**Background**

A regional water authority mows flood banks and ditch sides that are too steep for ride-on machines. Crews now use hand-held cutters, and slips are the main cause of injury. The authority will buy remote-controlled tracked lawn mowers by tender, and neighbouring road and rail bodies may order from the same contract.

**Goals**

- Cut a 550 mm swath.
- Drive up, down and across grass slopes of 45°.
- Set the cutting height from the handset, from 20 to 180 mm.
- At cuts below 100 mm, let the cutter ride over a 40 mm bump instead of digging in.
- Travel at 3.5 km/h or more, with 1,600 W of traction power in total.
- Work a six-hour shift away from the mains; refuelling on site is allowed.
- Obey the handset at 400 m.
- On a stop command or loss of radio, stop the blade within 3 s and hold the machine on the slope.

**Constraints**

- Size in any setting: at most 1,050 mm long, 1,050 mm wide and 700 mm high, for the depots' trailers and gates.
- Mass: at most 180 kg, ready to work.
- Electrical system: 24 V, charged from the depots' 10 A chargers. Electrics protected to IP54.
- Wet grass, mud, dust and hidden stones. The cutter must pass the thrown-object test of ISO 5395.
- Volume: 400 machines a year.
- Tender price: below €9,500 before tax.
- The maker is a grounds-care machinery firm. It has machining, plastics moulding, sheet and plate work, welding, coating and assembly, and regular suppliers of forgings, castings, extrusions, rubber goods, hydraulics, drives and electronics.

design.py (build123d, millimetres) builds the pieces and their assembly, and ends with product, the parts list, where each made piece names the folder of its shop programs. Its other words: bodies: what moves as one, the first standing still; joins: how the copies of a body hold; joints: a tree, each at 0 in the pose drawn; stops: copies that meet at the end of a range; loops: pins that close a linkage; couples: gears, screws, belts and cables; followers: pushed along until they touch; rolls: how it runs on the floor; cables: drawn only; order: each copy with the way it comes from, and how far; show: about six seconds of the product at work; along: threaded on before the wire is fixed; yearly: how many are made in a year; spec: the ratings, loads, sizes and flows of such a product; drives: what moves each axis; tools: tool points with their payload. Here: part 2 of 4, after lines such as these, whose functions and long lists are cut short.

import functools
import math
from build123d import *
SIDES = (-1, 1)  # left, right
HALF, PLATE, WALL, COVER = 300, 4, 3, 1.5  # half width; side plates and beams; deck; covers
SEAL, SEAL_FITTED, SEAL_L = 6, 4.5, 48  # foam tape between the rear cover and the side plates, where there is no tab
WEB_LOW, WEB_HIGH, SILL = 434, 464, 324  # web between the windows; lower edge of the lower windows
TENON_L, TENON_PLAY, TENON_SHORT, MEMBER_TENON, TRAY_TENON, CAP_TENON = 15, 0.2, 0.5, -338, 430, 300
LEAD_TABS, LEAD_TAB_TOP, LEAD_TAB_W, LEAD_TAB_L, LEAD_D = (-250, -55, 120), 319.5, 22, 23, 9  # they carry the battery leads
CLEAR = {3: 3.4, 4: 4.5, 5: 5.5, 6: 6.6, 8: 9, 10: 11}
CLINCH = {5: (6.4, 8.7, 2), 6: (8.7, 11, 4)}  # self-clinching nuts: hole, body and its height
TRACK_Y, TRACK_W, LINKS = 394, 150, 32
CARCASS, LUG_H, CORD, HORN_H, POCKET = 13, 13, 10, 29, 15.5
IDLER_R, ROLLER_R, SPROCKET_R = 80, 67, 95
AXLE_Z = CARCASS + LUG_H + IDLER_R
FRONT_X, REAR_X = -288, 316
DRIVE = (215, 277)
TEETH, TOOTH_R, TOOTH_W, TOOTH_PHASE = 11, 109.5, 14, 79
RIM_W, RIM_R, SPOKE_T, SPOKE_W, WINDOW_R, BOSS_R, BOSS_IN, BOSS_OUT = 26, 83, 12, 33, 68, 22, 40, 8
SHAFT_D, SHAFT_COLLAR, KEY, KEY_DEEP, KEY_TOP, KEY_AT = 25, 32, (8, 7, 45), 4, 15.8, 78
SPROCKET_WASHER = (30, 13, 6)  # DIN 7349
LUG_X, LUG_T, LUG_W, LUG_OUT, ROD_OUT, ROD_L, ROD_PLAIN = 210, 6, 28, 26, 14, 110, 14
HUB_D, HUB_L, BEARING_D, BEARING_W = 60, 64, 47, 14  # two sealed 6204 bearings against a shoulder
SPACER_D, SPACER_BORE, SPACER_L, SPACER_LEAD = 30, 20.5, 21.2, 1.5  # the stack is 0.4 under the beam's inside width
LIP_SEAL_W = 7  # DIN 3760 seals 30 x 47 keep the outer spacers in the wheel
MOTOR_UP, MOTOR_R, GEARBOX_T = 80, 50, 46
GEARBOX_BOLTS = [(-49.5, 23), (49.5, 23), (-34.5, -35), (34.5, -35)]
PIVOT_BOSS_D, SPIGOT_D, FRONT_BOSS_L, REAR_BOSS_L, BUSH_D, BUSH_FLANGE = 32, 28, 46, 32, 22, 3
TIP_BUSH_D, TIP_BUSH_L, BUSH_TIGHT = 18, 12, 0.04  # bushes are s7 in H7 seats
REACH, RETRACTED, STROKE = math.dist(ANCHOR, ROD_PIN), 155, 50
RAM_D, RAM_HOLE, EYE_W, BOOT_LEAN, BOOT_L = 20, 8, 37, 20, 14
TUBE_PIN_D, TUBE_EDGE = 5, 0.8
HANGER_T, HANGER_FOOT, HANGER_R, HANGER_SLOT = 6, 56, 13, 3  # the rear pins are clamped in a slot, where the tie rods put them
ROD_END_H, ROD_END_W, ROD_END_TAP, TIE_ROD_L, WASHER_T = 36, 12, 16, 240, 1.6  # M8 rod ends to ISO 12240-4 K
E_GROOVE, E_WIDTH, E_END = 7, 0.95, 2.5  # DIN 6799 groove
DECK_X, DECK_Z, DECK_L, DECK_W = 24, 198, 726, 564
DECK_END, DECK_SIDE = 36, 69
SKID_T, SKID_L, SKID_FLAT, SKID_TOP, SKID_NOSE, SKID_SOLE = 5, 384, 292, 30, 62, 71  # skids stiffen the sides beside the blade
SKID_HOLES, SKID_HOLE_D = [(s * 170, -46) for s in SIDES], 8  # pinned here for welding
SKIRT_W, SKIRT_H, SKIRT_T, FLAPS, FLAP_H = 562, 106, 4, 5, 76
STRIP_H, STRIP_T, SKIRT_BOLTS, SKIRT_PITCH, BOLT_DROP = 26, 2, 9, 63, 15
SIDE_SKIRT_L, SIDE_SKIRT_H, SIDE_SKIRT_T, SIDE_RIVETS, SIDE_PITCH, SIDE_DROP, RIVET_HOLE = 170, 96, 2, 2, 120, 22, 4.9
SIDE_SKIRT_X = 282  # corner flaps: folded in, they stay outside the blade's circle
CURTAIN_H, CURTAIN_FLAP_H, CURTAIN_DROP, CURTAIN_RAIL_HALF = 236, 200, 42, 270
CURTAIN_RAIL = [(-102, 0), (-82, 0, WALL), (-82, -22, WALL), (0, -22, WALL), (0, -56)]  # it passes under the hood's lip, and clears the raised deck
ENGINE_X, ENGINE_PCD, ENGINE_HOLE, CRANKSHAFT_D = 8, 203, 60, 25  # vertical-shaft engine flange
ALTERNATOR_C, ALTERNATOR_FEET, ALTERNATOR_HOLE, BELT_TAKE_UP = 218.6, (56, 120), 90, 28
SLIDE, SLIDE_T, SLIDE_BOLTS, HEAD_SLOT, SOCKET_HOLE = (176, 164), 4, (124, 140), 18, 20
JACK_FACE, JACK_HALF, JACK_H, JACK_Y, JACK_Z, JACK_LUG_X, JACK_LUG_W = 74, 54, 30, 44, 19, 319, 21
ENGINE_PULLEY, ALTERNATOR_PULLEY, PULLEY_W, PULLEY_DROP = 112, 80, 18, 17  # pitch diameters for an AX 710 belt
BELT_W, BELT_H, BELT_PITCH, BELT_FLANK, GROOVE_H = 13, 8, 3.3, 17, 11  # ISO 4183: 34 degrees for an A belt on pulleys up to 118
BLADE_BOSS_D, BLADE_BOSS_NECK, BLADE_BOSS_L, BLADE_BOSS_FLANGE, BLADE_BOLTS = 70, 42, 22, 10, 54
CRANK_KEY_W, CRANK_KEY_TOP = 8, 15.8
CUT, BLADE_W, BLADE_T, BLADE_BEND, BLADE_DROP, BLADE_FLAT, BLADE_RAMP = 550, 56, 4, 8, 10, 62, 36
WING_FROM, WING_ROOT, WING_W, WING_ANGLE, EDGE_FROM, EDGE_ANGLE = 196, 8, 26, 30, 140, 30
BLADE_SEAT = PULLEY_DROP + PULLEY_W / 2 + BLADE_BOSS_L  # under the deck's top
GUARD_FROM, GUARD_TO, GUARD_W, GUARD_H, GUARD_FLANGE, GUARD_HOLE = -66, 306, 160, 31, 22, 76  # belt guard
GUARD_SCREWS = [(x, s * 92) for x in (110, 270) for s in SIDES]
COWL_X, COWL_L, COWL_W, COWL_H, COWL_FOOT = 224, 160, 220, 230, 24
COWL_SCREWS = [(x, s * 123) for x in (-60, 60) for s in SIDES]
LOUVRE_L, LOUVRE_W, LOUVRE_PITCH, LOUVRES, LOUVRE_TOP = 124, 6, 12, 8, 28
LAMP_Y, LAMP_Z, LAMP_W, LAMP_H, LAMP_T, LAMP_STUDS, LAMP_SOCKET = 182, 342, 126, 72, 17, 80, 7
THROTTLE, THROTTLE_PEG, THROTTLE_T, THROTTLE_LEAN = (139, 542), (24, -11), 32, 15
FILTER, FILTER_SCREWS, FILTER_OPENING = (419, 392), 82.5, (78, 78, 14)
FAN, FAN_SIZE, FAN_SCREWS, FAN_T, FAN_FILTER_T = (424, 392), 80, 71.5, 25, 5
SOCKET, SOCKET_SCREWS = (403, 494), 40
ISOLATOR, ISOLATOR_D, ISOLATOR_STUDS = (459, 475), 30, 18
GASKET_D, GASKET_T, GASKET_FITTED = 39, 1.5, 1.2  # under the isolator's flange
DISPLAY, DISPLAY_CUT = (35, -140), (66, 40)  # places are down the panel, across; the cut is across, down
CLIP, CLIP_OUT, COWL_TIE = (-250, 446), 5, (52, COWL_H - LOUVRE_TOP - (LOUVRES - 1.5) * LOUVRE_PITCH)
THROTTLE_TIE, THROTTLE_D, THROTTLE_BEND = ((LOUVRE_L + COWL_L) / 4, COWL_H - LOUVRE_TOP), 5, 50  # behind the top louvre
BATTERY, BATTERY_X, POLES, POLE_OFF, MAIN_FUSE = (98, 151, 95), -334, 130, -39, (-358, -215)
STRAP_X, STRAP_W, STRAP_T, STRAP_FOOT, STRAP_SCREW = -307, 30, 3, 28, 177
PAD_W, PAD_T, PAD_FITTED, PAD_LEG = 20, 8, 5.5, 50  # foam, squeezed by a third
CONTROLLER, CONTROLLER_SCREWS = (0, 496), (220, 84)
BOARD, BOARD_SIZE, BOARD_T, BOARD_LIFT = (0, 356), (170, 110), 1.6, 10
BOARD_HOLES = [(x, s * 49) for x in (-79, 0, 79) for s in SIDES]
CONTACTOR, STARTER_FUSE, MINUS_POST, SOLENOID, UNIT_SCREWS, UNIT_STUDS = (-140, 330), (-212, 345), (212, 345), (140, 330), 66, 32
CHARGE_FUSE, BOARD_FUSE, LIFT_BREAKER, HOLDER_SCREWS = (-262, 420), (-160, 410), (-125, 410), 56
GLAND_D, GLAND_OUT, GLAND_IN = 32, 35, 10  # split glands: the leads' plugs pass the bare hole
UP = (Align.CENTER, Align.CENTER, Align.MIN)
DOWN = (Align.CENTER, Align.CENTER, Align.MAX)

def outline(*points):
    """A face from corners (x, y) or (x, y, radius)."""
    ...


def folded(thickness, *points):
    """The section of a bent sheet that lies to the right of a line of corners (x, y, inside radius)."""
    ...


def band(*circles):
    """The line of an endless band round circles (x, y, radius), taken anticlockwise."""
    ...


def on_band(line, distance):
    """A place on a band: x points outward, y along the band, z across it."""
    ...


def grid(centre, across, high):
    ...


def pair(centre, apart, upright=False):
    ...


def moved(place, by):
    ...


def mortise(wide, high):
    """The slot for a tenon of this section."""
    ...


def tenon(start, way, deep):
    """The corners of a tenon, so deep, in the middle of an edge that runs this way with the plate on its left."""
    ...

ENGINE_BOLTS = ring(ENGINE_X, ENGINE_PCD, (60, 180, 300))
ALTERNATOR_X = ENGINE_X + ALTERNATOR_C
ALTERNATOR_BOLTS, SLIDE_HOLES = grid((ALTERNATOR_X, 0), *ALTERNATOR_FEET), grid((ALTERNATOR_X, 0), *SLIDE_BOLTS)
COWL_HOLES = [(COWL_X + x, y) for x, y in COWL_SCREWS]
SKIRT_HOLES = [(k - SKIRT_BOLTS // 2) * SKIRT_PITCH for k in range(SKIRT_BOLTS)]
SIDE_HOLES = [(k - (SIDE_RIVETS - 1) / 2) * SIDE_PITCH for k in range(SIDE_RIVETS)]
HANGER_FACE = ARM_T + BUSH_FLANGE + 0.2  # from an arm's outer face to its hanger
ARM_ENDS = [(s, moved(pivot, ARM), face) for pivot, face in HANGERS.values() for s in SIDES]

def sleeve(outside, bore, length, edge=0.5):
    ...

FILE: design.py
# ---------------------------------------------------------------- deck

def make_deck():
    """Its top lies on z = 0."""
    front, back, side, bend = DECK_X - DECK_L / 2, DECK_X + DECK_L / 2, DECK_W / 2, 2 * WALL
    with BuildPart() as deck:
        with BuildSketch(Plane.YZ.offset(DECK_X)):
            add(folded(WALL, (-side, -DECK_SIDE), (-side, 0, WALL), (side, 0, WALL), (side, -DECK_SIDE)))
        extrude(amount=DECK_L / 2 - bend, both=True)
        with BuildSketch(Plane.XZ):
            with Locations((DECK_X, 0)):
                for e in SIDES:  # the sides rise toward the ends, and ride over the turf
                    add(outline((e * SKID_FLAT / 2, -DECK_SIDE), (e * (DECK_L / 2 - bend), -DECK_SIDE), (e * (DECK_L / 2 - bend), -DECK_END)))
            with Locations(*[moved((DECK_X, 0), place) for place in SKID_HOLES]):
                Circle(SKID_HOLE_D / 2)
        extrude(amount=side, both=True, mode=Mode.SUBTRACT)
        with BuildSketch(Plane.XZ):
            add(folded(WALL, (front, -DECK_END), (front, 0, WALL), (back, 0, WALL), (back, -DECK_END)))
        extrude(amount=side - bend - 2, both=True)
        with BuildSketch():
            with Locations((ENGINE_X, 0)):
                Circle(ENGINE_HOLE / 2)
            with Locations(*ENGINE_BOLTS):
                Circle(CLEAR[8] / 2)
            with Locations((ALTERNATOR_X, 0)):
                SlotCenterToCenter(BELT_TAKE_UP, ALTERNATOR_HOLE)
            with Locations(*ALTERNATOR_BOLTS):
                SlotCenterToCenter(BELT_TAKE_UP, HEAD_SLOT)  # room for the heads under the slide
            with Locations(*GUARD_SCREWS, *COWL_HOLES, *SLIDE_HOLES):
                Circle(CLINCH[6][0] / 2)
            with Locations(*[(place[0], s * (face - HANGER_FACE - HANGER_T / 2)) for s, place, face in ARM_ENDS]):
                Rectangle(*mortise(TENON_L, HANGER_T))
            with Locations((JACK_LUG_X, JACK_Y)):
                Rectangle(*mortise(LUG_T, TENON_L))
        extrude(amount=-WALL, mode=Mode.SUBTRACT)
        with Locations(*[Plane((DECK_X + s * DECK_L / 2, y, -BOLT_DROP), z_dir=(s, 0, 0)) for s in SIDES for y in SKIRT_HOLES]):
            Hole(CLEAR[6] / 2, WALL)
        with Locations(*[Plane((DECK_X + e * SIDE_SKIRT_X + x, s * side, -SIDE_DROP), z_dir=(0, s, 0)) for s in SIDES for e in SIDES for x in SIDE_HOLES]):
            Hole(RIVET_HOLE / 2, WALL)
    return deck.part


def make_skid():
    """The deck's top lies on y = 0."""
    with BuildPart() as skid:
        with BuildSketch():
            end = [(SKID_FLAT / 2, -SKID_SOLE, 60), (SKID_L / 2, -SKID_NOSE, 6), (SKID_L / 2, -SKID_TOP, 6)]
            add(outline(*end, *[(-x, y, r) for x, y, r in end[::-1]]))
            with Locations(*SKID_HOLES):
                Circle(SKID_HOLE_D / 2, mode=Mode.SUBTRACT)
        extrude(amount=SKID_T)
    return skid.part


def make_alternator_slide():
    """Its underside lies on z = 0, and the alternator's axis is z."""
    root = JACK_FACE - 2 * SLIDE_T
    with BuildPart() as slide:
        with BuildSketch():
            RectangleRounded(*SLIDE, 8)
            with Locations((root, 0)):
                Rectangle(SLIDE[0], 2 * (JACK_HALF + SLIDE_T), align=(Align.MIN, Align.CENTER), mode=Mode.SUBTRACT)
                with GridLocations(0, 2 * JACK_HALF + SLIDE_T, 1, 2):
                    SlotOverall(3 * SLIDE_T, SLIDE_T, mode=Mode.SUBTRACT)  # bend reliefs
            Circle(ALTERNATOR_HOLE / 2, mode=Mode.SUBTRACT)
            with GridLocations(*ALTERNATOR_FEET, 2, 2):
                Circle(CLEAR[8] / 2, mode=Mode.SUBTRACT)
            with GridLocations(*SLIDE_BOLTS, 2, 2):
                SlotCenterToCenter(BELT_TAKE_UP, CLEAR[6], mode=Mode.SUBTRACT)
        extrude(amount=SLIDE_T)
        with BuildSketch(Plane.XZ):
            add(folded(SLIDE_T, (JACK_FACE, JACK_H), (JACK_FACE, 0, SLIDE_T), (root, 0)))
        extrude(amount=JACK_HALF, both=True)
        with Locations(Plane((JACK_FACE, JACK_Y, JACK_Z), z_dir=(1, 0, 0))):
            Hole(3, SLIDE_T)  # M6
    return slide.part


def make_jack_lug():
    """The deck's top lies on y = 0."""
    half = JACK_LUG_W / 2
    with BuildPart() as lug:
        with BuildSketch():
            add(outline((-half, 0), *tenon((0, 0), (1, 0), WALL), (half, 0), (half, JACK_H, 8), (-half, JACK_H, 8)))
            with Locations((0, JACK_Z)):
                Circle(CLEAR[6] / 2, mode=Mode.SUBTRACT)
        extrude(amount=LUG_T / 2, both=True)
    return lug.part


def make_end_skirt(high=SKIRT_H, flap=FLAP_H):
    """Its row of bolts lies on x."""
    with BuildPart() as skirt:
        with BuildSketch():
            with Locations((0, STRIP_H / 2 - high / 2)):
                Rectangle(SKIRT_W, high)
            with Locations((0, STRIP_H / 2 - high)), GridLocations(SKIRT_W / FLAPS, 0, FLAPS - 1, 1):
                SlotOverall(2 * flap, 2, rotation=90, mode=Mode.SUBTRACT)
            with GridLocations(SKIRT_PITCH, 0, SKIRT_BOLTS, 1):
                Circle(CLEAR[6] / 2, mode=Mode.SUBTRACT)
        extrude(amount=SKIRT_T)
    return skirt.part


def make_curtain():
    """A longer end skirt, which hangs from the frame."""
    return make_end_skirt(CURTAIN_H, CURTAIN_FLAP_H)


def make_curtain_rail():
    """Its welded flange lies under z = 0, and the curtain on x = 0."""
    with BuildPart() as rail:
        with BuildSketch(Plane.XZ):
            add(folded(WALL, *CURTAIN_RAIL))
        extrude(amount=CURTAIN_RAIL_HALF, both=True)
        with Locations(*[Plane((0, y, -CURTAIN_DROP), z_dir=(1, 0, 0)) for y in SKIRT_HOLES]):
            Hole(CLEAR[6] / 2, WALL)
    return rail.part


def make_clamp_strip():
    with BuildPart() as strip:
        with BuildSketch():
            RectangleRounded(SKIRT_W, STRIP_H, 2)
            with GridLocations(SKIRT_PITCH, 0, SKIRT_BOLTS, 1):
                Circle(CLEAR[6] / 2, mode=Mode.SUBTRACT)
        extrude(amount=STRIP_T)
    return strip.part


def make_side_skirt():
    with BuildPart() as skirt:
        with BuildSketch():
            with Locations((0, SIDE_DROP - 2 * WALL - SIDE_SKIRT_H / 2)):
                RectangleRounded(SIDE_SKIRT_L, SIDE_SKIRT_H, 2)
            with GridLocations(SIDE_PITCH, 0, SIDE_RIVETS, 1):
                Circle(RIVET_HOLE / 2, mode=Mode.SUBTRACT)
        extrude(amount=SIDE_SKIRT_T)
    return skirt.part


def make_belt_guard():
    """A shallow tray under the belt; its flanges lie on z = 0."""
    side, bend = GUARD_W / 2, 2 * COVER
    with BuildPart() as guard:
        with BuildSketch(Plane.YZ.offset(GUARD_FROM + bend)):
            add(folded(COVER, (side + GUARD_FLANGE, -COVER), (side + COVER, -COVER, COVER), (side + COVER, -GUARD_H, COVER),
                       (-side - COVER, -GUARD_H, COVER), (-side - COVER, -COVER, COVER), (-side - GUARD_FLANGE, -COVER)))
        extrude(amount=GUARD_TO - GUARD_FROM - 2 * bend)
        with BuildSketch(Plane.XZ):
            add(folded(COVER, (GUARD_TO, -1), (GUARD_TO, -GUARD_H, COVER), (GUARD_FROM, -GUARD_H, COVER), (GUARD_FROM, -1)))
        extrude(amount=side - bend, both=True)
        with Locations(*[(x, y, 0) for x, y in ENGINE_BOLTS if y > 1 or y < -1]):
            Box(30, 40, 24, mode=Mode.SUBTRACT)  # room for the engine's bolts
        with Locations(*GUARD_SCREWS):
            Hole(CLEAR[6] / 2, COVER)
        with Locations((ENGINE_X, 0)):
            Hole(GUARD_HOLE / 2)
    return guard.part


def make_cowl_wall():
    """The louvred side of the alternator's cowl; the cowl's middle lies on y = 0."""
    side, top = COWL_W / 2, COWL_H - COVER
    with BuildPart() as wall:
        with BuildSketch(Plane.YZ):
            add(folded(COVER, (-side - COWL_FOOT, COVER), (-side, COVER, COVER), (-side, top, COVER), (COWL_FOOT - side, top)))
        extrude(amount=COWL_L / 2, both=True)
        with BuildSketch(Plane.XZ):
            with Locations(*[(0, COWL_H - LOUVRE_TOP - k * LOUVRE_PITCH) for k in range(LOUVRES)]):
                SlotOverall(LOUVRE_L, LOUVRE_W)
        extrude(amount=side, mode=Mode.SUBTRACT)
        with Locations(*COWL_SCREWS):
            Hole(CLEAR[6] / 2)
    return wall.part


def make_cowl_lid():
    with BuildPart() as lid:
        with BuildSketch():
            RectangleRounded(COWL_L, COWL_W - 4 * COVER, 3)
            with Locations(*[(x - COWL_X, y) for x, y in SLIDE_HOLES]):
                Circle(SOCKET_HOLE / 2, mode=Mode.SUBTRACT)
        extrude(amount=COVER)
    return lid.part


def groove(pitch_diameter):
    """Section of an A groove, about z = 0."""
    top, slope = pitch_diameter / 2 + BELT_PITCH, math.tan(math.radians(BELT_FLANK))
    return [(top, BELT_W / 2), (top - GROOVE_H, BELT_W / 2 - GROOVE_H * slope), (top - GROOVE_H, GROOVE_H * slope - BELT_W / 2), (top, -BELT_W / 2)]


def make_engine_pulley():
    with BuildPart() as pulley:
        Cylinder(ENGINE_PULLEY / 2 + BELT_PITCH, PULLEY_W)
        with BuildSketch(Plane.XZ):
            add(outline(*groove(ENGINE_PULLEY)))
        revolve(axis=Axis.Z, mode=Mode.SUBTRACT)
        Hole(CRANKSHAFT_D / 2)
        chamfer(pulley.edges().filter_by(GeomType.CIRCLE).filter_by(lambda e: abs(abs(e.center().Z) - PULLEY_W / 2) < 0.01), 0.5)
        Box(CRANK_KEY_TOP, CRANK_KEY_W, PULLEY_W, align=(Align.MIN, Align.CENTER, Align.CENTER), mode=Mode.SUBTRACT)
    return pulley.part


def make_blade_boss():
    """The blade's seat lies on z = 0."""
    with BuildPart() as boss:
        Cylinder(BLADE_BOSS_D / 2, BLADE_BOSS_FLANGE, align=UP)
        Cylinder(BLADE_BOSS_NECK / 2, BLADE_BOSS_L, align=UP)
        Hole(CRANKSHAFT_D / 2)
        rims = boss.edges().filter_by(GeomType.CIRCLE).group_by(Axis.Z)
        chamfer(rims[0] + rims[-1], 0.5)
        Box(CRANK_KEY_TOP, CRANK_KEY_W, BLADE_BOSS_L, align=(Align.MIN, Align.CENTER, Align.MIN), mode=Mode.SUBTRACT)
        with Locations(*pair((0, 0), BLADE_BOLTS, True)):
            Hole(4)  # M8
    return boss.part


def make_blade(ground=True):
    """A cranked bar with a ground edge and a lift wing at each end; its seat lies on z = 0, and it turns clockwise from above."""
    tip, half, top = math.sqrt((CUT / 2) ** 2 - (BLADE_W / 2) ** 2), BLADE_W / 2, -BLADE_DROP
    rise = (WING_W * math.cos(math.radians(WING_ANGLE)), WING_W * math.sin(math.radians(WING_ANGLE)))
    with BuildPart() as end:
        with BuildSketch(Plane.XZ):
            add(folded(BLADE_T, (0, 0), (BLADE_FLAT, 0, BLADE_BEND), (BLADE_FLAT + BLADE_RAMP, top, BLADE_BEND), (tip, top)))
        extrude(amount=half, both=True)
        with BuildSketch():
            add(outline((WING_FROM - 50, half), (WING_FROM - 14, -1, 12), (WING_FROM, -1, 5), (WING_FROM, 5), (tip, 5), (tip, half)))
        extrude(amount=-BLADE_DROP - BLADE_T, mode=Mode.SUBTRACT)
        with BuildSketch(Plane.YZ.offset(WING_FROM)):
            add(folded(BLADE_T, (5, top), (WING_ROOT, top, BLADE_BEND), (WING_ROOT + rise[0], top + rise[1])))
        extrude(amount=tip - 1 - WING_FROM)
        if ground:
            with BuildSketch(Plane.YZ.offset(EDGE_FROM)):
                add(outline((-half, top - BLADE_T), (BLADE_T / math.tan(math.radians(EDGE_ANGLE)) - half, top), (-half, top)))
            extrude(amount=tip - EDGE_FROM, mode=Mode.SUBTRACT)
    with BuildPart() as blade:
        with PolarLocations(0, 2):
            add(end.part)
        Hole(5.1)  # the M10 bolt centres the blade
        with Locations(*pair((0, 0), BLADE_BOLTS)):
            Hole(CLEAR[8] / 2)
    return blade.part


# ---------------------------------------------------------------- electrics

def make_battery_strap():
    leg, top = BATTERY[1] + PAD_FITTED + STRAP_T, BATTERY[2] + PAD_FITTED + STRAP_T
    with BuildPart() as strap:
        with BuildSketch(Plane.YZ):
            add(folded(STRAP_T, (-leg - STRAP_FOOT, STRAP_T), (-leg, STRAP_T, STRAP_T), (-leg, top, STRAP_T), (leg, top, STRAP_T),
                       (leg, STRAP_T, STRAP_T), (leg + STRAP_FOOT, STRAP_T)))
        extrude(amount=STRAP_W / 2, both=True)
        with Locations(*pair((0, 0), 2 * STRAP_SCREW, True)):
            Hole(CLEAR[6] / 2)
    return strap.part


def make_relay_board():
    with BuildPart() as board:
        with BuildSketch():
            RectangleRounded(*BOARD_SIZE, 3)
            with Locations(*BOARD_HOLES):
                Circle(1.6, mode=Mode.SUBTRACT)
        extrude(amount=BOARD_T)
    return board.part


# ---------------------------------------------------------------- standard parts

HEXAGON = {4: (7, 2.8, 3.2, 5), 6: (10, 4, 5.2, 7), 8: (13, 5.3, 6.8, 9.2), 10: (16, 6.4, 8.4, 11.4),
           12: (18, 7.5, 10.8, 14.4)}  # across flats, bolt head, nut, nut with insert
PAN = {3: (5.6, 2.4), 4: (8, 3.1), 5: (9.5, 3.7), 6: (12, 4.6)}
BUTTON = {6: (10.5, 3.3, 4), 8: (14, 4.4, 5)}  # head, its height, socket


def hexagon(flats, high):
    with BuildPart() as part:
        with BuildSketch():
            RegularPolygon(flats / 2, 6, major_radius=False)
        extrude(amount=high)
        Cone(0.49 * flats + 1.732 * high, 0.49 * flats, high, align=UP, mode=Mode.INTERSECT)
    return part.part


def make_hex_bolt(d, length):
    with BuildPart() as bolt:
        add(hexagon(*HEXAGON[d][:2]))
        Cylinder(d / 2, length, align=DOWN)
    return bolt.part


def make_pan_screw(d, length):
    head, high = PAN[d]
    with BuildPart() as screw:
        with BuildSketch(Plane.XZ):
            add(outline((0, -length), (d / 2, -length), (d / 2, 0), (head / 2, 0), (head / 2, high, 0.55 * high), (0, high)))
        revolve(axis=Axis.Z)
        with Locations((0, 0, high)):
            Box(0.5 * head, 0.1 * head, high, mode=Mode.SUBTRACT)  # cross recess
            Box(0.1 * head, 0.5 * head, high, mode=Mode.SUBTRACT)
    return screw.part


def make_button_screw(d, length):
    head, high, flats = BUTTON[d]
    with BuildPart() as screw:
        with BuildSketch(Plane.XZ):
            with BuildLine():
                Polyline((0.2 * head, high), (0, high), (0, -length), (d / 2, -length), (d / 2, 0), (head / 2, 0), (head / 2, 0.15 * high))
                RadiusArc((head / 2, 0.15 * high), (0.2 * head, high), -0.55 * head)
            make_face()
        revolve(axis=Axis.Z)
        with BuildSketch(Plane.XY.offset(high)):
            RegularPolygon(flats / 2, 6, major_radius=False)
        extrude(amount=-0.6 * high, mode=Mode.SUBTRACT)
    return screw.part


def make_lock_nut(d):
    flats, _, high, total = HEXAGON[d]
    with BuildPart() as nut:
        add(hexagon(flats, high))
        Cylinder(0.45 * flats, total, align=UP)
        Hole(d / 2)
    return nut.part


def make_flange_bolt():
    with BuildPart() as bolt:
        add(hexagon(10, 6.6))
        Cylinder(7.1, 1.1, align=UP)
        Cylinder(3, 16, align=DOWN)
    return bolt.part


def make_flange_nut():
    with BuildPart() as nut:
        add(hexagon(15, 10))
        with BuildSketch(Plane.XZ):
            add(outline((0, 0), (10.9, 0), (10.9, 1.5), (7.4, 3), (0, 3)))
        revolve(axis=Axis.Z)
        Hole(5)
    return nut.part


def make_flange_lock_nut():
    with BuildPart() as nut:
        add(make_lock_nut(12))
        with BuildSketch(Plane.XZ):
            add(outline((6, 0), (13, 0), (13, 1.8), (8.9, 3.4), (6, 3.4)))
        revolve(axis=Axis.Z)
    return nut.part


def make_clinch_nut(d):
    hole, body, high = CLINCH[d]
    with BuildPart() as nut:
        Cylinder(body / 2, high, align=UP)
        Cylinder(hole / 2, 0.9, align=DOWN)
        Hole(d / 2)
    return nut.part


def make_blind_rivet():
    """As set through a side skirt and the deck."""
    grip = SIDE_SKIRT_T + WALL
    with BuildPart() as rivet:
        with BuildSketch(Plane.XZ):
            add(outline((0, 2), (3, 2), (7, 0.7), (7, 0), (2.4, 0), (2.4, -grip), (3.5, -grip), (3.5, -grip - 2.5), (2.6, -grip - 4.8), (0, -grip - 4.8)))
        revolve(axis=Axis.Z)
    return rivet.part


def make_e_clip():
    with BuildPart() as clip:
        with BuildSketch():
            Circle(7)
            Circle(E_GROOVE / 2, mode=Mode.SUBTRACT)
            Rectangle(5.85, 8, align=(Align.CENTER, Align.MIN), mode=Mode.SUBTRACT)
        extrude(amount=0.9)
    return clip.part


def make_bush(bore, outside, length, flange):
    with BuildPart() as bush:
        Cylinder(flange / 2, BUSH_FLANGE, align=UP)
        Cylinder((outside + BUSH_TIGHT) / 2, length - BUSH_FLANGE, align=DOWN)
        Hole(bore / 2)
    return bush.part


def make_key(wide, high, length, edge=0.3, square=False):
    with BuildPart() as key:
        with BuildSketch():
            Rectangle(length, wide) if square else SlotOverall(length, wide)
        extrude(amount=high)
        if edge:
            chamfer(key.faces().sort_by(Axis.Z)[0].edges() + key.faces().sort_by(Axis.Z)[-1].edges(), edge)
    return key.part

def make_lip_seal():
    """Its air side lies on z = 0."""
    shaft, seat = SPACER_D / 2, BEARING_D / 2
    with BuildPart() as seal:
        with BuildSketch(Plane.XZ):
            add(outline((seat - 0.6, 0), (seat, 0.7), (seat, LIP_SEAL_W - 0.7), (seat - 0.6, LIP_SEAL_W), (seat - 2.4, LIP_SEAL_W), (seat - 2.4, 2),
                        (shaft + 2.1, 2), (shaft + 2.5, 6.6), (shaft + 1.6, 6.6), (shaft, 5), (shaft + 1.4, 2), (shaft, 0.7), (shaft, 0.3), (shaft + 1.5, 0)))
        revolve(axis=Axis.Z)
    return seal.part


def make_rod_end():
    """The ball's centre is the origin, its bore is y, and the shank points to -z."""
    with BuildPart() as eye:
        Cylinder(11, 9, rotation=(90, 0, 0))
        fillet(eye.edges().filter_by(GeomType.CIRCLE), 1.3)
        with Locations((0, 0, -ROD_END_H)):
            Cylinder(6.25, ROD_END_H - 9.5, align=UP)
            add(hexagon(14, 5))
            Cylinder(4, ROD_END_TAP, align=UP, mode=Mode.SUBTRACT)
        Sphere(7.97, mode=Mode.SUBTRACT)
    return eye.part


def make_rod_end_ball():
    with BuildPart() as ball:
        Sphere(7.94, rotation=(90, 0, 0))
        Box(16, ROD_END_W, 16, mode=Mode.INTERSECT)
        Cylinder(4, ROD_END_W, rotation=(90, 0, 0), mode=Mode.SUBTRACT)
    return ball.part


def make_tie_rod():
    with BuildPart() as rod:
        Cylinder(4, TIE_ROD_L, align=DOWN)  # M8
    return rod.part


def make_spring_pin():
    with BuildPart() as pin:
        Cylinder(TUBE_PIN_D / 2, 30)
        Hole(1.5)
    return pin.part


def make_cable_tie():
    """Closed round the web and the leads behind it; z is up, the plate's outer face lies on y = 0."""
    high, deep = WEB_HIGH - WEB_LOW, PLATE + 11
    with BuildPart() as tie:
        with BuildSketch(Plane.YZ):
            add(outline((-1.3, -1.3, 1.3), (PLATE, -1.3, 1), (deep + 1.3, 10, 5), (deep + 1.3, high - 10, 5), (PLATE, high + 1.3, 1), (-1.3, high + 1.3, 1.3)))
            add(outline((0, 0), (PLATE, 0), (deep, 10.6, 4), (deep, high - 10.6, 4), (PLATE, high), (0, high)), mode=Mode.SUBTRACT)
        extrude(amount=2.4, both=True)
        with Locations((0, 2, high + 0.2)):
            Box(7.9, 7, 4.5, align=UP)
    return tie.part


def make_cowl_tie():
    """Closed through two louvres and round the deck's leads; the wall's outer face lies on y = 0."""
    with BuildPart() as tie:
        with BuildSketch(Plane.YZ):
            bar = (LOUVRE_PITCH - LOUVRE_W) / 2
            add(outline((COVER + 1.3, 0), (COVER + 1.3, bar + 1.3, 1.3), (0.5, bar + 1.3), (-2, 9.8, 3), (-13.9, 9.8, 6.3), (-13.9, 0)))
            add(outline((COVER, 0), (COVER, bar), (0, bar), (-2.6, 8.5, 2), (-12.6, 8.5, 5), (-12.6, 0)), mode=Mode.SUBTRACT)
            mirror(about=Plane.XZ)
        extrude(amount=2.4, both=True)
        with Locations((0, -15.4, 0)):
            Box(7.9, 4.5, 7)
    return tie.part


def make_throttle_tie():
    """Closed through a louvre and round the wall's rear edge; the wall's outer face lies on y = 0, and the throttle cable runs along z."""
    back = (COWL_L - LOUVRE_L) / 4
    front = -back - 1.2  # on the louvre's round end
    with BuildPart() as tie:
        with BuildSketch():
            for grow, mode in ((1.3, Mode.ADD), (0, Mode.SUBTRACT)):
                side, top = THROTTLE_D / 2 + grow, -THROTTLE_D - grow
                add(outline((front - grow, COVER + grow, grow), (front - grow, -grow / 2, grow), (-side / 2, top, side),
                            (side / 2, top, side), (back + grow, -grow / 2, grow), (back + grow, COVER + grow, grow)), mode=mode)
        extrude(amount=2.4, both=True)
        with Locations((0, COVER + 2.45, 0)):
            Box(7, 4.5, 7.9)
    return tie.part


def make_lead_tie():
    """Closed round the end of a lead tab and the lead on it, in the tab's own place."""
    with BuildPart() as tie:
        with BuildSketch(Plane.YZ):
            for grow, mode in ((1.3, Mode.ADD), (0, Mode.SUBTRACT)):
                near, far, low, top = LEAD_TAB_L - LEAD_D - grow, LEAD_TAB_L + grow, -WALL - grow, LEAD_D + grow
                add(outline((near, low, grow), (far, low, grow), (far, top, 4 + grow), (near, top, 4 + grow)), mode=mode)
        extrude(amount=2.4, both=True)
        with Locations((0, LEAD_TAB_L - LEAD_D / 2, -WALL - 0.2)):
            Box(7.9, 7, 4.5, align=DOWN)
    return tie.part


def make_cable_clip():
    """Its adhesive face lies on z = 0, and the lead runs along x."""
    with BuildPart() as clip:
        with BuildSketch():
            RectangleRounded(19, 19, 2)
        extrude(amount=2)
        with BuildSketch(Plane.YZ):
            with Locations((0, CLIP_OUT)):
                Circle(4.2)
                Circle(2.6, mode=Mode.SUBTRACT)
        extrude(amount=5, both=True)
    return clip.part


def make_battery_pad():
    """Foam tape along the inside of the strap, at its free thickness."""
    side, top = BATTERY[1] + PAD_FITTED, BATTERY[2] + PAD_FITTED
    with BuildPart() as pad:
        with BuildSketch(Plane.YZ):
            add(outline((-side, top - PAD_LEG), (-side, top, STRAP_T), (side, top, STRAP_T), (side, top - PAD_LEG), (side - PAD_T, top - PAD_LEG),
                        (side - PAD_T, top - PAD_T), (PAD_T - side, top - PAD_T), (PAD_T - side, top - PAD_LEG)))
        extrude(amount=PAD_W / 2, both=True)
    return pad.part


def make_shelf_pad():
    """Foam tape on the cross member's lip and on its shield, at its free thickness."""
    with BuildPart() as pad:
        Box(2 * BATTERY[1] - PAD_W, PAD_W, PAD_T, align=UP)
    return pad.part


def make_cover_seal(length):
    """Its adhesive face lies on z = 0; it is drawn at its free width."""
    with BuildPart() as seal:
        Box(length, SEAL, SEAL, align=UP)
    return seal.part


def make_gland():
    with BuildPart() as gland:
        add(hexagon(36, 7))
        Cylinder(GLAND_D / 2, GLAND_IN, align=DOWN)
        Cylinder(17, GLAND_OUT, align=UP)
        fillet(gland.edges().group_by(Axis.Z)[-1], 5)
        with Locations((0, 0, 13)):
            add(hexagon(36, 12))
        Hole(10)
    return gland.part


def panel_nut(flats, high, bore):
    with BuildPart() as nut:
        add(hexagon(flats, high))
        Hole(bore / 2)
    return nut.part


# ---------------------------------------------------------------- bought units of the drives

TRACK_CIRCLES = [(FRONT_X, AXLE_Z, IDLER_R), (REAR_X, AXLE_Z, IDLER_R), (*DRIVE, SPROCKET_R)]
KEY_SEAT = Location(Plane((SHAFT_D / 2 - KEY_DEEP, 0, KEY_AT), x_dir=(0, 0, 1), z_dir=(1, 0, 0)))


def make_track():
    """Rubber round steel cores: two staggered rows of tread blocks, two rows of guide horns, a pocket for each tooth."""
    line = band(*[(x, z, r + CORD) for x, z, r in TRACK_CIRCLES])
    inner, outer, half, pitch = -CORD, CARCASS - CORD, TRACK_W / 2, line.length / LINKS
    crown = Vector(*DRIVE) + Vector(SPROCKET_R + CORD, 0).rotate(Axis.Z, TOOTH_PHASE)
    first = line.param_at_point(crown) * line.length
    with BuildPart() as block:
        for level, grow, skirt in ((outer - 3, 6, 74), (outer + LUG_H, 0, 66)):
            with BuildSketch(Plane.YZ.offset(level)):
                add(outline((-7 - grow, 24 - grow), (4 + grow, 24 - grow), (6 + grow, 35 - grow), (19 + grow, 39 - grow), (19 + grow, 48 + grow / 2),
                            (5 + grow, 52 + grow / 2), (2 + grow, skirt), (-9 - grow, skirt), (-4 - grow, 45)))
        loft(ruled=True)
    with BuildPart() as horn:
        with BuildSketch(Plane((inner + 5, 0, 24.5), x_dir=(0, 1, 0), z_dir=(1, 0, 0))):
            Rectangle(24, 18)
        with BuildSketch(Plane((inner - HORN_H, 0, 22.5), x_dir=(0, 1, 0), z_dir=(1, 0, 0))):
            Rectangle(8, 4)
        loft(ruled=True)
    with BuildPart() as track:
        start = on_band(line, 0)
        with BuildSketch(Plane(start.origin, x_dir=start.x_dir, z_dir=-start.y_dir)):
            side = [(inner, 40), (inner + 4, half), (outer, half), (outer, 16), (outer + 4, 13)]
            add(outline(*side, *[(r, -y) for r, y in side[::-1]]))
        sweep(path=line)
        with Locations(*[on_band(line, first + k * pitch) * Location((inner + POCKET - 10, 0, 0)) for k in range(LINKS)]):
            Box(20, 36, TOOTH_W + 4, mode=Mode.SUBTRACT)
        add([on_band(line, first + (k + 0.5) * pitch) * Rot(turn, 0, 0) * horn.part for k in range(LINKS) for turn in (0, 180)] +
            [on_band(line, first + (k + shift) * pitch) * Rot(turn, 0, 0) * block.part for k in range(LINKS) for turn, shift in ((0, 0.3), (180, 0.7))])
    return track.part


def make_gearbox():
    """Offset spur gearbox. Its seat on the side plate lies on z = 0, its output is z, and the motor lies toward +y."""
    with BuildPart() as box:
        with BuildSketch():
            add(outline((-41, -44, 9), (41, -44, 9), (62, 28, 9), (36, 50, 14), (-36, 50, 14), (-62, 28, 9)))
        extrude(amount=GEARBOX_T)
        fillet(box.edges().group_by(Axis.Z)[-1], 3)
        with BuildSketch():
            add(Face(band((0, 0, 40), (0, MOTOR_UP, MOTOR_R))))
        extrude(amount=8)
        with Locations((0, MOTOR_UP, 0)):
            Cylinder(MOTOR_R - 0.5, 12, align=DOWN)
        Cylinder(26, GEARBOX_T + 6, align=UP)  # seat of the output bearing and lip seal
        screws = [(s * x, y) for x, y in ((35, 36), (43, -16)) for s in SIDES]  # of the cover
        with BuildSketch(Plane.XY.offset(GEARBOX_T)):
            with Locations(*screws):
                Circle(4.2)
                RegularPolygon(2, 6, major_radius=False, mode=Mode.SUBTRACT)
        extrude(amount=3)
        with Locations(*GEARBOX_BOLTS):
            Hole(4)
        with Locations((0, 0, 10)):
            Cylinder(SHAFT_COLLAR / 2 + 0.05, GEARBOX_T, align=UP, mode=Mode.SUBTRACT)
    return box.part


def make_motor_can():
    with BuildPart() as can:
        with Locations((0, MOTOR_UP, -12)):
            Cylinder(MOTOR_R - 1, 78, align=DOWN)
    return can.part


def make_motor_brake():
    """End shield with the Hall sensors, the lead's boss and the spring brake."""
    with BuildPart() as brake:
        with Locations((0, MOTOR_UP, -90)):
            Cylinder(MOTOR_R, 16, align=DOWN)
            Cylinder(40, 44, align=DOWN)
        fillet(brake.edges().group_by(Axis.Z)[0], 4)
        with Locations(Plane((0, MOTOR_UP + MOTOR_R - 3, -98), z_dir=(0, 1, 0))):
            Cylinder(7.5, 8, align=UP)
    return brake.part


def make_output_shaft():
    shoulder, end = TRACK_Y - BOSS_IN - HALF, TRACK_Y + BOSS_OUT - HALF - 0.5
    with BuildPart() as shaft:
        with Locations((0, 0, 10.1)):
            Cylinder(SHAFT_COLLAR / 2, shoulder - 10.1, align=UP)
        with Locations((0, 0, shoulder)):
            Cylinder(SHAFT_D / 2 - 0.01, end - shoulder, align=UP)
            Cylinder(6, end - shoulder + SPROCKET_WASHER[2] + 17, align=UP)  # M12
        with Locations(KEY_SEAT):
            add(make_key(*KEY, 0, square=True), mode=Mode.SUBTRACT)
    return shaft.part


BOOT_SEAT = Location((38, 0, 23), -BOOT_LEAN) * Location(Plane((20, 0, 0), z_dir=(1, 0, 0)))


def make_actuator():
    """The anchor pin is y, the ram runs along z, and the motor lies toward +x."""
    corners = grid((0, 0), 27, 25)
    with BuildPart() as case:
        for level, high, seam in ((11, 18.5, 0), (29.5, 0.6, 0.5), (30.1, 4.9, 0)):  # gear cover, seam and gear plate
            with BuildSketch(Plane.XY.offset(level)):
                add(outline((seam - 18, seam - 19, 8 - seam), (57 - seam, seam - 19, 18 - seam), (57 - seam, 19 - seam, 18 - seam), (seam - 18, 19 - seam, 8 - seam)))
            extrude(amount=high)
        fillet(case.edges().group_by(Axis.Z)[0], 3)
        with Locations((49, 0, 11), (-11.5, -11.5, 11), (-11.5, 11.5, 11)):
            Cylinder(2.6, 1.5, align=DOWN)  # screws of the gear cover
        with BuildSketch(Plane.XZ):
            Circle(8)
            Rectangle(16, 14, align=(Align.CENTER, Align.MIN))
            Circle(4.1, mode=Mode.SUBTRACT)
        extrude(amount=EYE_W / 2, both=True)
        with BuildSketch(Plane.XY.offset(35)):
            RectangleRounded(33, 31, 7)
            with Locations(*corners):
                Circle(3.2)  # screw beads of the drawn tube
            with GridLocations(14, 31, 2, 2):
                Circle(1.5, mode=Mode.SUBTRACT)  # its flutes
        extrude(amount=98)
        for level, high in ((35, 9), (133, 5)):  # foot and wiper cap
            with BuildSketch(Plane.XY.offset(level)):
                RectangleRounded(35, 34, 6)
            extrude(amount=high)
        with BuildSketch(Plane.XY.offset(138)):
            with Locations(*corners):
                Circle(2.4)  # screws of the cap
                RegularPolygon(1.25, 6, major_radius=False, mode=Mode.SUBTRACT)
        extrude(amount=2)
        with Locations((38, 0, 35)):
            Cylinder(18, 78, align=UP)
            fillet(case.edges().filter_by(GeomType.CIRCLE).filter_by_position(Axis.Z, 112.9, 113.1), 2)
            Cylinder(6.5, 79.5, align=UP)  # the motor's bearing
            with Locations((0, 0, 7), (0, 0, 72)):
                add(sleeve(37, 35, 0.6, 0), mode=Mode.SUBTRACT)  # seams of its end caps
        with Locations(BOOT_SEAT):
            Cylinder(5, 5, align=DOWN)
        with Locations((0, 0, 30)):
            Cylinder(RAM_D / 2 + 0.1, RETRACTED, align=UP, mode=Mode.SUBTRACT)
    return case.part


def make_actuator_boot():
    """The ribbed strain relief of the lead."""
    with BuildPart() as boot:
        Cone(4.2, 3.2, BOOT_L, align=UP)
        for k in range(4):
            with Locations((0, 0, k * BOOT_L / 4)):
                Cylinder(5 - 0.3 * k, 2, align=UP)
    return boot.part


def make_actuator_ram():
    with BuildPart() as ram:
        with Locations((0, 0, 10)):
            Cylinder(RAM_D / 2, RETRACTED - 20, align=DOWN)
        chamfer(ram.edges().group_by(Axis.Z)[-1], 2)
        with Locations(Plane.XZ):
            Hole(4.1)
    return ram.part


# Engine: its flange lies on z = 0, the crankshaft is z
BRAKE_SOLENOID, BRAKE_SOLENOID_R = (87, 85, 90), 15


def make_brake_solenoid():
    """While it is fed it holds the flywheel's spring brake off, and the brake's ignition switch open."""
    with BuildPart() as solenoid:
        with Locations(BRAKE_SOLENOID):
            Cylinder(BRAKE_SOLENOID_R, 52, align=UP)
            fillet(solenoid.edges().filter_by(GeomType.CIRCLE), 2)
            Cylinder(5, 60, align=UP)
    return solenoid.part


def make_crankcase():
    with BuildPart() as engine:
        with BuildSketch():
            Circle(96)
            with PolarLocations(ENGINE_PCD / 2, 3, 60):
                Circle(14)
        extrude(amount=18)
        with BuildSketch(Plane.XY.offset(18)):
            RectangleRounded(184, 180, 55)
        extrude(amount=132)
        with Locations((-140, 0, 92)):
            Box(110, 76, 76)
            with GridLocations(11, 0, 9, 1):
                Box(3, 112, 106)  # cooling fins
        with BuildSketch(Plane.YZ.offset(-195)):
            with Locations((0, 92)):
                RectangleRounded(104, 100, 14)  # cylinder head
        extrude(amount=-28)
        with BuildSketch(Plane.YZ.offset(-223)):
            with Locations((0, 92)):
                RectangleRounded(84, 80, 18)  # valve cover
        extrude(amount=-24, taper=8)
        with Locations(Plane((-170, -38, 100), z_dir=(0, -1, 0))):
            Cylinder(19, 62, align=UP)  # carburettor
        with Locations(Plane((-170, 38, 92), z_dir=(0, 1, 0))):
            Cylinder(14, 42, align=UP)  # exhaust port
        with Locations((30, 112, 40)):
            Cylinder(31, 110, align=UP)  # starter motor
        with Locations((72, 70, 120)):
            Box(20, 20, 40)  # bracket of the brake's solenoid
        add(make_brake_solenoid(), mode=Mode.SUBTRACT)
        with Locations((10, -100, 138)):
            Box(90, 40, 4)  # governor plate, where the throttle cable ends
        with Locations((70, -78, 40)):
            Cylinder(11, 90, align=UP)  # oil filler
        Cylinder(25, 6, align=DOWN)  # oil seal
        with Locations((0, 0, -6)):
            Cylinder(15.05, 120, align=UP, mode=Mode.SUBTRACT)
        with PolarLocations(ENGINE_PCD / 2, 3, 60):
            Cylinder(4, 18, align=UP, mode=Mode.SUBTRACT)
    return engine.part


def make_engine_top():
    """Fan shroud, recoil starter, 1.2 litre tank and air cleaner."""
    with BuildPart() as tank:
        with BuildSketch(Plane.XY.offset(166)):
            add(outline((-70, -150, 25), (128, -150, 40), (128, 70, 20), (70, 70, 15), (-70, -80, 15)))
        extrude(amount=78)
        fillet(tank.edges().group_by(Axis.Z)[0] + tank.edges().group_by(Axis.Z)[-1], 10)
    with BuildPart() as top:
        with BuildSketch(Plane.XY.offset(150)):
            add(Face(band((-134, 0, 66), (0, 0, 126))))
        extrude(amount=58)
        for level, nose, radius in ((208, (-134, 0, 66), 126), (246, (-60, 0, 52), 106)):
            with BuildSketch(Plane.XY.offset(level)):
                add(Face(band(nose, (0, 0, radius))))
        loft()
        with Locations((0, 0, 246)):
            Cone(96, 80, 22, align=UP)
        with Locations((0, 0, 268)):
            Cylinder(80, 2, align=UP)  # lid of the recoil starter, with a sunk face
        with Locations((0, 0, 269)):
            Cylinder(72, 1, align=UP, mode=Mode.SUBTRACT)
        for level, deep, wide in ((249, 28, 12.5), (258, 36, 11.5)):  # air slots: two rows, in six groups of four
            with Locations(*[Location((0, 0, level), 60 * k + 10 * i) for k in range(6) for i in range(4)]), Locations((92, 0)):
                Box(deep, wide, 7, align=UP, mode=Mode.SUBTRACT)
        add(tank.part)
        with Locations((90, -100, 244)):
            Cylinder(22, 8, align=UP)
        with BuildSketch(Plane.XY.offset(252)):
            with Locations((90, -100)):
                Circle(31)  # filler cap
                with PolarLocations(34, 10):
                    Circle(5, mode=Mode.SUBTRACT)
        extrude(amount=20)
        with BuildSketch(Plane.XY.offset(62)):
            with Locations((-145, -135)):
                RectangleRounded(120, 70, 18)  # air cleaner
        extrude(amount=132)
        with Locations((-145, -95, 150)):
            Box(90, 40, 40, align=UP)
        with Locations(Plane((40, 80, 257), z_dir=(0.45, 0.9, 0))):
            Cylinder(7, 40, align=UP)  # starter grip
            with Locations(Plane((0, 0, 40), z_dir=(0, 1, 0))):
                Cylinder(9, 18)
    return top.part


def make_tank_guard():
    """Rubber sheet round the tank's left rear corner, between the tank and the alternator's leads."""
    with BuildPart() as guard:
        with BuildSketch(Plane.XY.offset(176)):
            add(folded(3, (0, -150), (128, -150, 40), (128, -100)))
        extrude(amount=58)
    return guard.part


def make_silencer():
    with BuildPart() as silencer:
        with Locations((-150, 115, 95)):
            Box(130, 70, 100)
        fillet(silencer.edges(), 14)
        with Locations((-150, 150, 95)), GridLocations(14, 0, 7, 1):
            Box(5, 4, 64, mode=Mode.SUBTRACT)  # slots of the heat shield
        with BuildSketch(Plane.YZ.offset(-85)):
            with Locations((120, 118)):
                Circle(11)  # tail pipe, turned down and back, away from the batteries
                Circle(9, mode=Mode.SUBTRACT)
        revolve(axis=Axis((-85, 0, 96), (0, 1, 0)), revolution_arc=75)
    return silencer.part


SHAFT_SHOULDER, SHAFT_END = PULLEY_W / 2 - PULLEY_DROP, 3 - BLADE_SEAT
CRANK_KEY_SEAT = Location(Plane((CRANKSHAFT_D / 2 - 4, 0, -26.5), x_dir=(0, 0, 1), z_dir=(1, 0, 0)))


def make_crankshaft():
    with BuildPart() as shaft:
        with Locations((0, 0, SHAFT_SHOULDER)):
            Cylinder(15, 113.9 - SHAFT_SHOULDER, align=UP)
            Cylinder(CRANKSHAFT_D / 2 - 0.01, SHAFT_SHOULDER - SHAFT_END, align=DOWN)
        with Locations(CRANK_KEY_SEAT):
            add(make_key(CRANK_KEY_W, 7, 32, 0), mode=Mode.SUBTRACT)
        with Locations((0, 0, SHAFT_END)):
            Cylinder(5, 30, align=UP, mode=Mode.SUBTRACT)
    return shaft.part


def make_alternator():
    with BuildPart() as case:
        with GridLocations(*ALTERNATOR_FEET, 2, 2):
            Cylinder(9, 14, align=UP)
        Cylinder(65, 150, align=UP)
        fillet(case.edges().group_by(Axis.Z)[-1], 10)
        with Locations((0, 0, 38), (0, 0, 118)), PolarLocations(65, 16):
            Box(10, 9, 26, mode=Mode.SUBTRACT)  # air slots
        with Locations((0, 0, 150)):
            Box(70, 60, 24, align=UP)  # rectifier and regulator
        with GridLocations(*ALTERNATOR_FEET, 2, 2):
            Cylinder(4, 14, align=UP, mode=Mode.SUBTRACT)
        Cylinder(8.55, 100, align=UP, mode=Mode.SUBTRACT)
    return case.part


def make_alternator_rotor():
    drop = SLIDE_T + PULLEY_DROP
    with BuildPart() as rotor:
        with Locations((0, 0, -drop)):
            Cylinder(8.5, 99.9 + drop, align=UP)
            Cylinder(ALTERNATOR_PULLEY / 2 + BELT_PITCH, PULLEY_W)
        with BuildSketch(Plane.XZ):
            with Locations((0, -drop)):
                add(outline(*groove(ALTERNATOR_PULLEY)))
        revolve(axis=Axis.Z, mode=Mode.SUBTRACT)
    return rotor.part


def make_belt():
    line = band((0, 0, ENGINE_PULLEY / 2), (ALTERNATOR_C, 0, ALTERNATOR_PULLEY / 2))
    start, low = on_band(line, 0), BELT_W / 2 - BELT_H * math.tan(math.radians(BELT_FLANK))
    with BuildPart() as belt:
        with BuildSketch(Plane(start.origin, x_dir=start.x_dir, z_dir=-start.y_dir)):
            add(outline((BELT_PITCH, BELT_W / 2), (BELT_PITCH - BELT_H, low), (BELT_PITCH - BELT_H, -low), (BELT_PITCH, -BELT_W / 2)))
        sweep(path=line)
    return belt.part


# ---------------------------------------------------------------- bought electrics and fittings

def make_lamp_base():
    """Reflector with its rows of LEDs."""
    with BuildPart() as base:
        with BuildSketch():
            RectangleRounded(LAMP_W, LAMP_H, 9)
        extrude(amount=8)
        with BuildSketch(Plane.XY.offset(8)):  # spigot that seats the lens
            RectangleRounded(LAMP_W - 4, LAMP_H - 4, 7)
            RectangleRounded(LAMP_W - 7, LAMP_H - 7, 5.5, mode=Mode.SUBTRACT)
        extrude(amount=4)
        with Locations((0, 0, 8)):
            with GridLocations(14, LAMP_H - 14, 8, 2):
                Cylinder(2.5, 3, align=UP)
            with Locations((-42, 0), (42, 0)), GridLocations(12, 14, 2, 2):
                Cone(5.5, 3, 4, align=UP)
        Cylinder(5.5, LAMP_SOCKET, align=DOWN)  # sealed socket, which passes through the hood
        with GridLocations(LAMP_STUDS, 0, 2, 1):
            Cylinder(2, 7.5, align=UP, mode=Mode.SUBTRACT)
    return base.part


def lamp_wedges():
    with BuildSketch() as wedges:
        add(outline((-36, 22), (-12, 0.5), (12, 0.5), (36, 22)))
        mirror(about=Plane.XZ)
        Rectangle(24, 2)
    return wedges.sketch


def make_lamp_lens():
    with BuildPart() as lens:
        with BuildSketch(Plane.XY.offset(8)):
            RectangleRounded(LAMP_W, LAMP_H, 9)
        extrude(amount=LAMP_T - 8)
        fillet(lens.edges().group_by(Axis.Z)[-1], 4)
        with BuildSketch(Plane.XY.offset(8)):
            RectangleRounded(LAMP_W - 4, LAMP_H - 4, 7)
        extrude(amount=5, mode=Mode.SUBTRACT)
        extrude(lamp_wedges(), amount=LAMP_T, dir=(0, 0, 1), mode=Mode.SUBTRACT)
    return lens.part


def make_lamp_insert():
    with BuildPart() as insert:
        extrude(Plane.XY.offset(12) * lamp_wedges(), amount=LAMP_T - 12, dir=(0, 0, 1))
        with Locations((0, 0, 12)), GridLocations(0, 46, 1, 2):
            Box(56, 4, 1, align=UP)  # lips behind the lens
    return insert.part


def make_throttle_case():
    """The lever's pivot is z; the side plate lies on z = 0."""
    face = outline((-37, -36, 9), (0, -42, 180), (37, -36, 9), (43, 2, 8), (22, 22, 12), (0, 25, 60), (-22, 22, 12), (-43, 2, 8))
    with BuildPart() as case:
        with BuildSketch():
            add(face)
        extrude(amount=THROTTLE_T)
        fillet(case.edges().group_by(Axis.Z)[-1], 3)
        with BuildSketch(Plane.XY.offset(THROTTLE_T)):  # the groove inside the rim, and the screw's recess
            add(Face(face.outer_wire().offset_2d(-5)))
            add(Face(face.outer_wire().offset_2d(-6.5)), mode=Mode.SUBTRACT)
            Circle(10)
        extrude(amount=-1.5, mode=Mode.SUBTRACT)
        with BuildSketch(Plane.XY.offset(THROTTLE_T)):
            for level, length in ((-17, 52), (-26, 48)):  # ribs
                with Locations((0, level)):
                    SlotOverall(length, 3)
        extrude(amount=1)
        with BuildSketch(Plane.XY.offset(THROTTLE_T / 2)):
            add(outline((-13, -13, 12), (13, -13, 12), (13, 0), (38, 30), (-38, 30), (-13, 0)))
        extrude(amount=3.1, both=True, mode=Mode.SUBTRACT)  # the lever's slot
        Cylinder(6, THROTTLE_T - 1.5, align=UP)
        with Locations(THROTTLE_PEG):
            Cylinder(2.5, PLATE, align=DOWN)
        with Locations(Plane((38, -18, THROTTLE_T / 2), z_dir=(1, 0, 0))):
            Cylinder(4, 13, align=UP)  # cable ferrule
        Hole(3.2)
    return case.part


def make_throttle_lever():
    """Upright along y, in the middle of its slot."""
    with BuildPart() as lever:
        Cylinder(11, 6)
        with Locations((0, 22)):
            Box(14, 36, 3)  # flat steel stem
        for level, wide in ((36, 17), (68, 11)):
            with BuildSketch(Plane.XZ.offset(-level)):
                RectangleRounded(wide, 17, 3)
        loft()
        with Locations((0, 70, 0)):
            Cylinder(7.5, 56)
            with Locations((0, 0, -28), (0, 0, 28)):
                Cylinder(4.5, 16, mode=Mode.SUBTRACT)
        Hole(6.05)
    return lever.part


def make_filter():
    with BuildPart() as frame:
        with BuildSketch():
            RectangleRounded(93, 93, 4)
        extrude(amount=3)
        with BuildSketch(Plane.XY.offset(3)):
            RectangleRounded(80, 76, 6)
        extrude(amount=-0.6, mode=Mode.SUBTRACT)
        with BuildSketch():
            with GridLocations(0, 4.6, 1, 16):
                Rectangle(74, 2)
        extrude(amount=3, mode=Mode.SUBTRACT)
        with GridLocations(FILTER_SCREWS, FILTER_SCREWS, 2, 2):
            Hole(CLEAR[4] / 2)
    return frame.part


def make_filter_mat():
    """It lies behind the mesh, in the side plate's opening."""
    with BuildPart() as mat:
        with BuildSketch():
            RectangleRounded(*FILTER_OPENING)
        extrude(amount=-PLATE)
    return mat.part


def make_fan_filter():
    """A mat in a frame, between the grille and the fan."""
    with BuildPart() as frame:
        with BuildSketch():
            RectangleRounded(FAN_SIZE, FAN_SIZE, 3.5)
        extrude(amount=FAN_FILTER_T)
        Cylinder(FAN_SIZE / 2 - 2, 1, align=UP, mode=Mode.SUBTRACT)
        with GridLocations(FAN_SCREWS, FAN_SCREWS, 2, 2):
            Hole(CLEAR[4] / 2)
    return frame.part


def make_fan_frame():
    with BuildPart() as frame:
        with BuildSketch():
            RectangleRounded(FAN_SIZE, FAN_SIZE, 3.5)
            Circle(FAN_SIZE / 2 - 1.8, mode=Mode.SUBTRACT)
        extrude(amount=FAN_T)
        Cylinder(16, 3, align=UP)
        with PolarLocations(27, 4):
            Box(24, 4, 3, align=UP)
        Cylinder(1.5, 20, align=UP)
        with GridLocations(FAN_SCREWS, FAN_SCREWS, 2, 2):
            Hole(2.15)
    return frame.part


def make_fan_rotor():
    with BuildPart() as rotor:
        with Locations((0, 0, 13.5)):
            Cylinder(16, 20.6)
            with PolarLocations(25.5, 7):
                Box(21, 20, 1.2, rotation=(50, 0, 0))
        Cylinder(1.55, 20.1, align=UP, mode=Mode.SUBTRACT)
    return rotor.part


def make_charge_socket():
    with BuildPart() as socket:
        with BuildSketch():
            add(outline((-29, 0, 4), (-13, -14, 3), (13, -14, 3), (29, 0, 4), (13, 14, 3), (-13, 14, 3)))
        extrude(amount=2.5)
        with BuildSketch():
            RectangleRounded(30, 25, 4)
        extrude(amount=9)  # hinged cap
        with Locations(Plane((0, 14.5, 5), z_dir=(1, 0, 0))):
            Cylinder(3, 28)
        with BuildSketch():
            RectangleRounded(26, 20, 3)
        extrude(amount=-26)
        with GridLocations(SOCKET_SCREWS, 0, 2, 1):
            Hole(CLEAR[3] / 2)
    return socket.part


def make_isolator():
    with BuildPart() as body:
        Cylinder(22, 5, align=UP)
        chamfer(body.edges().group_by(Axis.Z)[-1], 2)
        Cylinder(ISOLATOR_D / 2, 44, align=DOWN)
        with Locations((0, 0, -44)):
            Box(2, ISOLATOR_D - 2, 16, align=DOWN)  # barrier between the studs
            with GridLocations(ISOLATOR_STUDS, 0, 2, 1):
                Cylinder(4, 14, align=DOWN)
            with Locations(*pair((0, 11), 12)):
                Box(4.8, 0.8, 6, align=DOWN)  # tabs of the auxiliary contact
        add(sleeve(GASKET_D + 2, ISOLATOR_D, GASKET_FITTED, 0), mode=Mode.SUBTRACT)
        with Locations((0, 0, -10)):
            Cylinder(5.05, 15, align=UP, mode=Mode.SUBTRACT)
            Cylinder(8.1, 3.2, align=UP, mode=Mode.SUBTRACT)
    return body.part


def make_isolator_knob():
    with BuildPart() as knob:
        with Locations((0, 0, 5.1)):
            Cylinder(18, 9, align=UP)
            fillet(knob.edges().group_by(Axis.Z)[-1], 3)
            Cylinder(5, 15, align=DOWN)
        with Locations((0, 0, -9.9)):
            Cylinder(8, 3, align=UP)  # contact cam, which keeps the knob in the body
        with BuildSketch(Plane.XY.offset(12)):
            SlotOverall(34, 20, rotation=90)
        extrude(amount=11, taper=6)
        with BuildSketch(Plane.XY.offset(23)):
            SlotOverall(27, 13, rotation=90)
        extrude(amount=-0.8, mode=Mode.SUBTRACT)  # sunk face of the grip
    return knob.part


def make_display():
    with BuildPart() as display:
        with BuildSketch():
            RectangleRounded(72, 46, 3)
        extrude(amount=3)
        chamfer(display.edges().group_by(Axis.Z)[-1], 1)
        Box(DISPLAY_CUT[0] - 0.2, DISPLAY_CUT[1] - 0.2, 20, align=DOWN)
        with BuildSketch(Plane.XZ):
            for s in SIDES:  # snap catches
                add(outline((s * 32, -COVER), (s * 33.5, -COVER), (s * 32, -10)))
        extrude(amount=5, both=True)
        with Locations((-5, 0, 3)):
            Box(42, 28, 2, mode=Mode.SUBTRACT)
        add(make_display_glass(), mode=Mode.SUBTRACT)
        with Locations((25, 0, 3)):
            Cylinder(4, 1.6)
    return display.part


def make_display_glass():
    with BuildPart() as glass:
        with Locations((-5, 0, 2)):
            Box(46, 32, 1, align=DOWN)  # its edge lies under the bezel
    return glass.part


def make_signal_lamp():
    with BuildPart() as body:
        Cylinder(14.5, 7, align=UP)
        Cylinder(11, 42, align=DOWN)
        with Locations((-12, 0, -42), (12, 0, -42)):
            Box(22, 13.6, 9, align=UP, mode=Mode.SUBTRACT)  # terminal bays
        add(make_signal_lens(), mode=Mode.SUBTRACT)
    return body.part


def make_signal_lens():
    with BuildPart() as lens:
        with Locations((0, 0, 7)):
            Cylinder(13.5, 8, align=UP)
        fillet(lens.edges().group_by(Axis.Z)[-1], 2.5)
        with Locations((0, 0, 3)):  # spigot and bead
            Cylinder(10, 4, align=UP)
            Cylinder(11, 2, align=UP)
    return lens.part


def make_stop_body():
    """It stands on the guard's floor."""
    with BuildPart() as body:
        Cylinder(14.75, 11, align=UP)
        fillet(body.edges().group_by(Axis.Z)[-1], 1.2)
        Cylinder(11, 13, align=DOWN)
        with Locations((0, 0, 11)):
            Cylinder(9.1, 12, mode=Mode.SUBTRACT)
    return body.part


def make_stop_head():
    with BuildPart() as head:
        with Locations((0, 0, 17)):
            Cylinder(20, 12, align=UP)
            fillet(head.edges().group_by(Axis.Z)[-1], 5)
            Cylinder(9, 7, align=DOWN)
    return head.part


def make_stop_contacts():
    with BuildPart() as contacts:
        with Locations((0, 0, -13)):
            Box(29.5, 29.5, 6, align=DOWN)
        with Locations((0, 0, -19)), GridLocations(10, 0, 2, 1):
            Box(9.7, 38, 28, align=DOWN)
    return contacts.part


def make_stop_guard():
    with BuildPart() as guard:
        with BuildSketch(Plane.XZ):
            add(outline((11.15, 0), (30, 0, 3), (33, 34), (30.5, 34), (27.7, 2, 2), (11.15, 2)))
        revolve(axis=Axis.Z)
        with BuildSketch(Plane.YZ):
            add(outline((-40, 7), (-18, 7, 5), (-8, 34, 5), (0, 34), (0, 40), (-40, 40)))
        extrude(amount=40, both=True, mode=Mode.SUBTRACT)  # open toward the hand
    return guard.part


def make_start_switch():
    with BuildPart() as body:
        Cylinder(11, 2, align=UP)
        chamfer(body.edges().group_by(Axis.Z)[-1], 1)
        Cylinder(9.5, 30, align=DOWN)
        with Locations((0, 0, 2)):
            Cylinder(7.3, 16, mode=Mode.SUBTRACT)
    return body.part


def make_start_button():
    with BuildPart() as button:
        with Locations((0, 0, 2.3)):
            Cylinder(7.25, 5.8, align=DOWN)
    return button.part


def make_hole_plug():
    with BuildPart() as plug:
        with BuildSketch(Plane.XZ):
            add(outline((0, 1.5), (13.5, 1.5, 1), (13.5, 0), (10.95, 0), (10.95, -COVER), (11.4, -COVER), (10.4, -9), (9.7, -9), (9.7, 0), (0, 0)))
        revolve(axis=Axis.Z)
        with Locations((0, 0, -5)), PolarLocations(11, 6):
            Box(5, 2, 9, mode=Mode.SUBTRACT)
    return plug.part


def make_battery():
    deep, wide, high = BATTERY
    with BuildPart() as battery:
        Box(deep, wide, high, align=UP)
        fillet(battery.edges(), 2.5)
        with Locations((POLE_OFF, 0, high)), GridLocations(0, POLES, 1, 2):
            Cylinder(7, 4, align=UP)  # terminals
            with Locations((0, 0, 4)):
                add(hexagon(8, 4))
    return battery.part


# Units on the bulkhead: z points into the box, y up, and x to the right side.
def make_controller():
    with BuildPart() as case:
        with BuildSketch():
            RectangleRounded(236, 96, 5)
        extrude(amount=8)
        Box(196, 96, 38, align=UP)
        with Locations((0, 0, 38)), GridLocations(12, 0, 16, 1):
            Box(3, 96, 12, align=UP)  # fins
        with Locations((0, -50, 22)), GridLocations(60, 0, 3, 1):
            Box(16, 16, 16)  # battery terminals, and the signal plug between them
        with Locations((-98, -18, 26), (98, -18, 26)):
            Box(16, 26, 20)  # motor plugs
        with GridLocations(*CONTROLLER_SCREWS, 2, 2):
            Hole(3)
    return case.part


def make_contactor():
    with BuildPart() as unit:
        with BuildSketch():
            SlotOverall(UNIT_SCREWS + 16, 24)
        extrude(amount=3)
        Cylinder(25, 52, align=UP)
        with Locations((0, 0, 52)), GridLocations(0, 26, 1, 2):
            Cylinder(4, 12, align=UP)
            add(hexagon(13, 6))
        with GridLocations(UNIT_SCREWS, 0, 2, 1):
            Hole(CLEAR[5] / 2)
    return unit.part


def make_fuse_holder():
    with BuildPart() as unit:
        with BuildSketch():
            RectangleRounded(28, UNIT_SCREWS + 16, 4)
        extrude(amount=3)
        Box(28, 52, 26, align=UP)
        with Locations((0, 0, 26)), GridLocations(0, UNIT_STUDS, 1, 2):
            Cylinder(4, 12, align=UP)
            add(hexagon(13, 5))
        with GridLocations(0, UNIT_SCREWS, 1, 2):
            Hole(CLEAR[5] / 2)
    return unit.part


def make_blade_fuse_holder():
    with BuildPart() as unit:
        with BuildSketch():
            SlotOverall(HOLDER_SCREWS + 10, 12, rotation=90)
        extrude(amount=2)
        Box(16, 44, 14, align=UP)
        Box(12, 24, 26, align=UP)  # cap over the fuse
        with GridLocations(0, HOLDER_SCREWS, 1, 2):
            Hole(CLEAR[3] / 2)
    return unit.part


def make_solenoid():
    with BuildPart() as unit:
        with BuildSketch():
            SlotOverall(UNIT_SCREWS + 16, 20)
        extrude(amount=3)
        with Locations(Plane((0, -22, 22), z_dir=(0, 1, 0))):
            Cylinder(20, 40, align=UP)
            with Locations((0, 0, 40)):
                Box(40, 40, 16, align=UP)
        with Locations(*[Plane((s * 11, 34, 22), z_dir=(0, 1, 0)) for s in SIDES]):
            Cylinder(3, 16, align=UP)
            add(hexagon(10, 5))
        with GridLocations(UNIT_SCREWS, 0, 2, 1):
            Hole(CLEAR[5] / 2)
    return unit.part
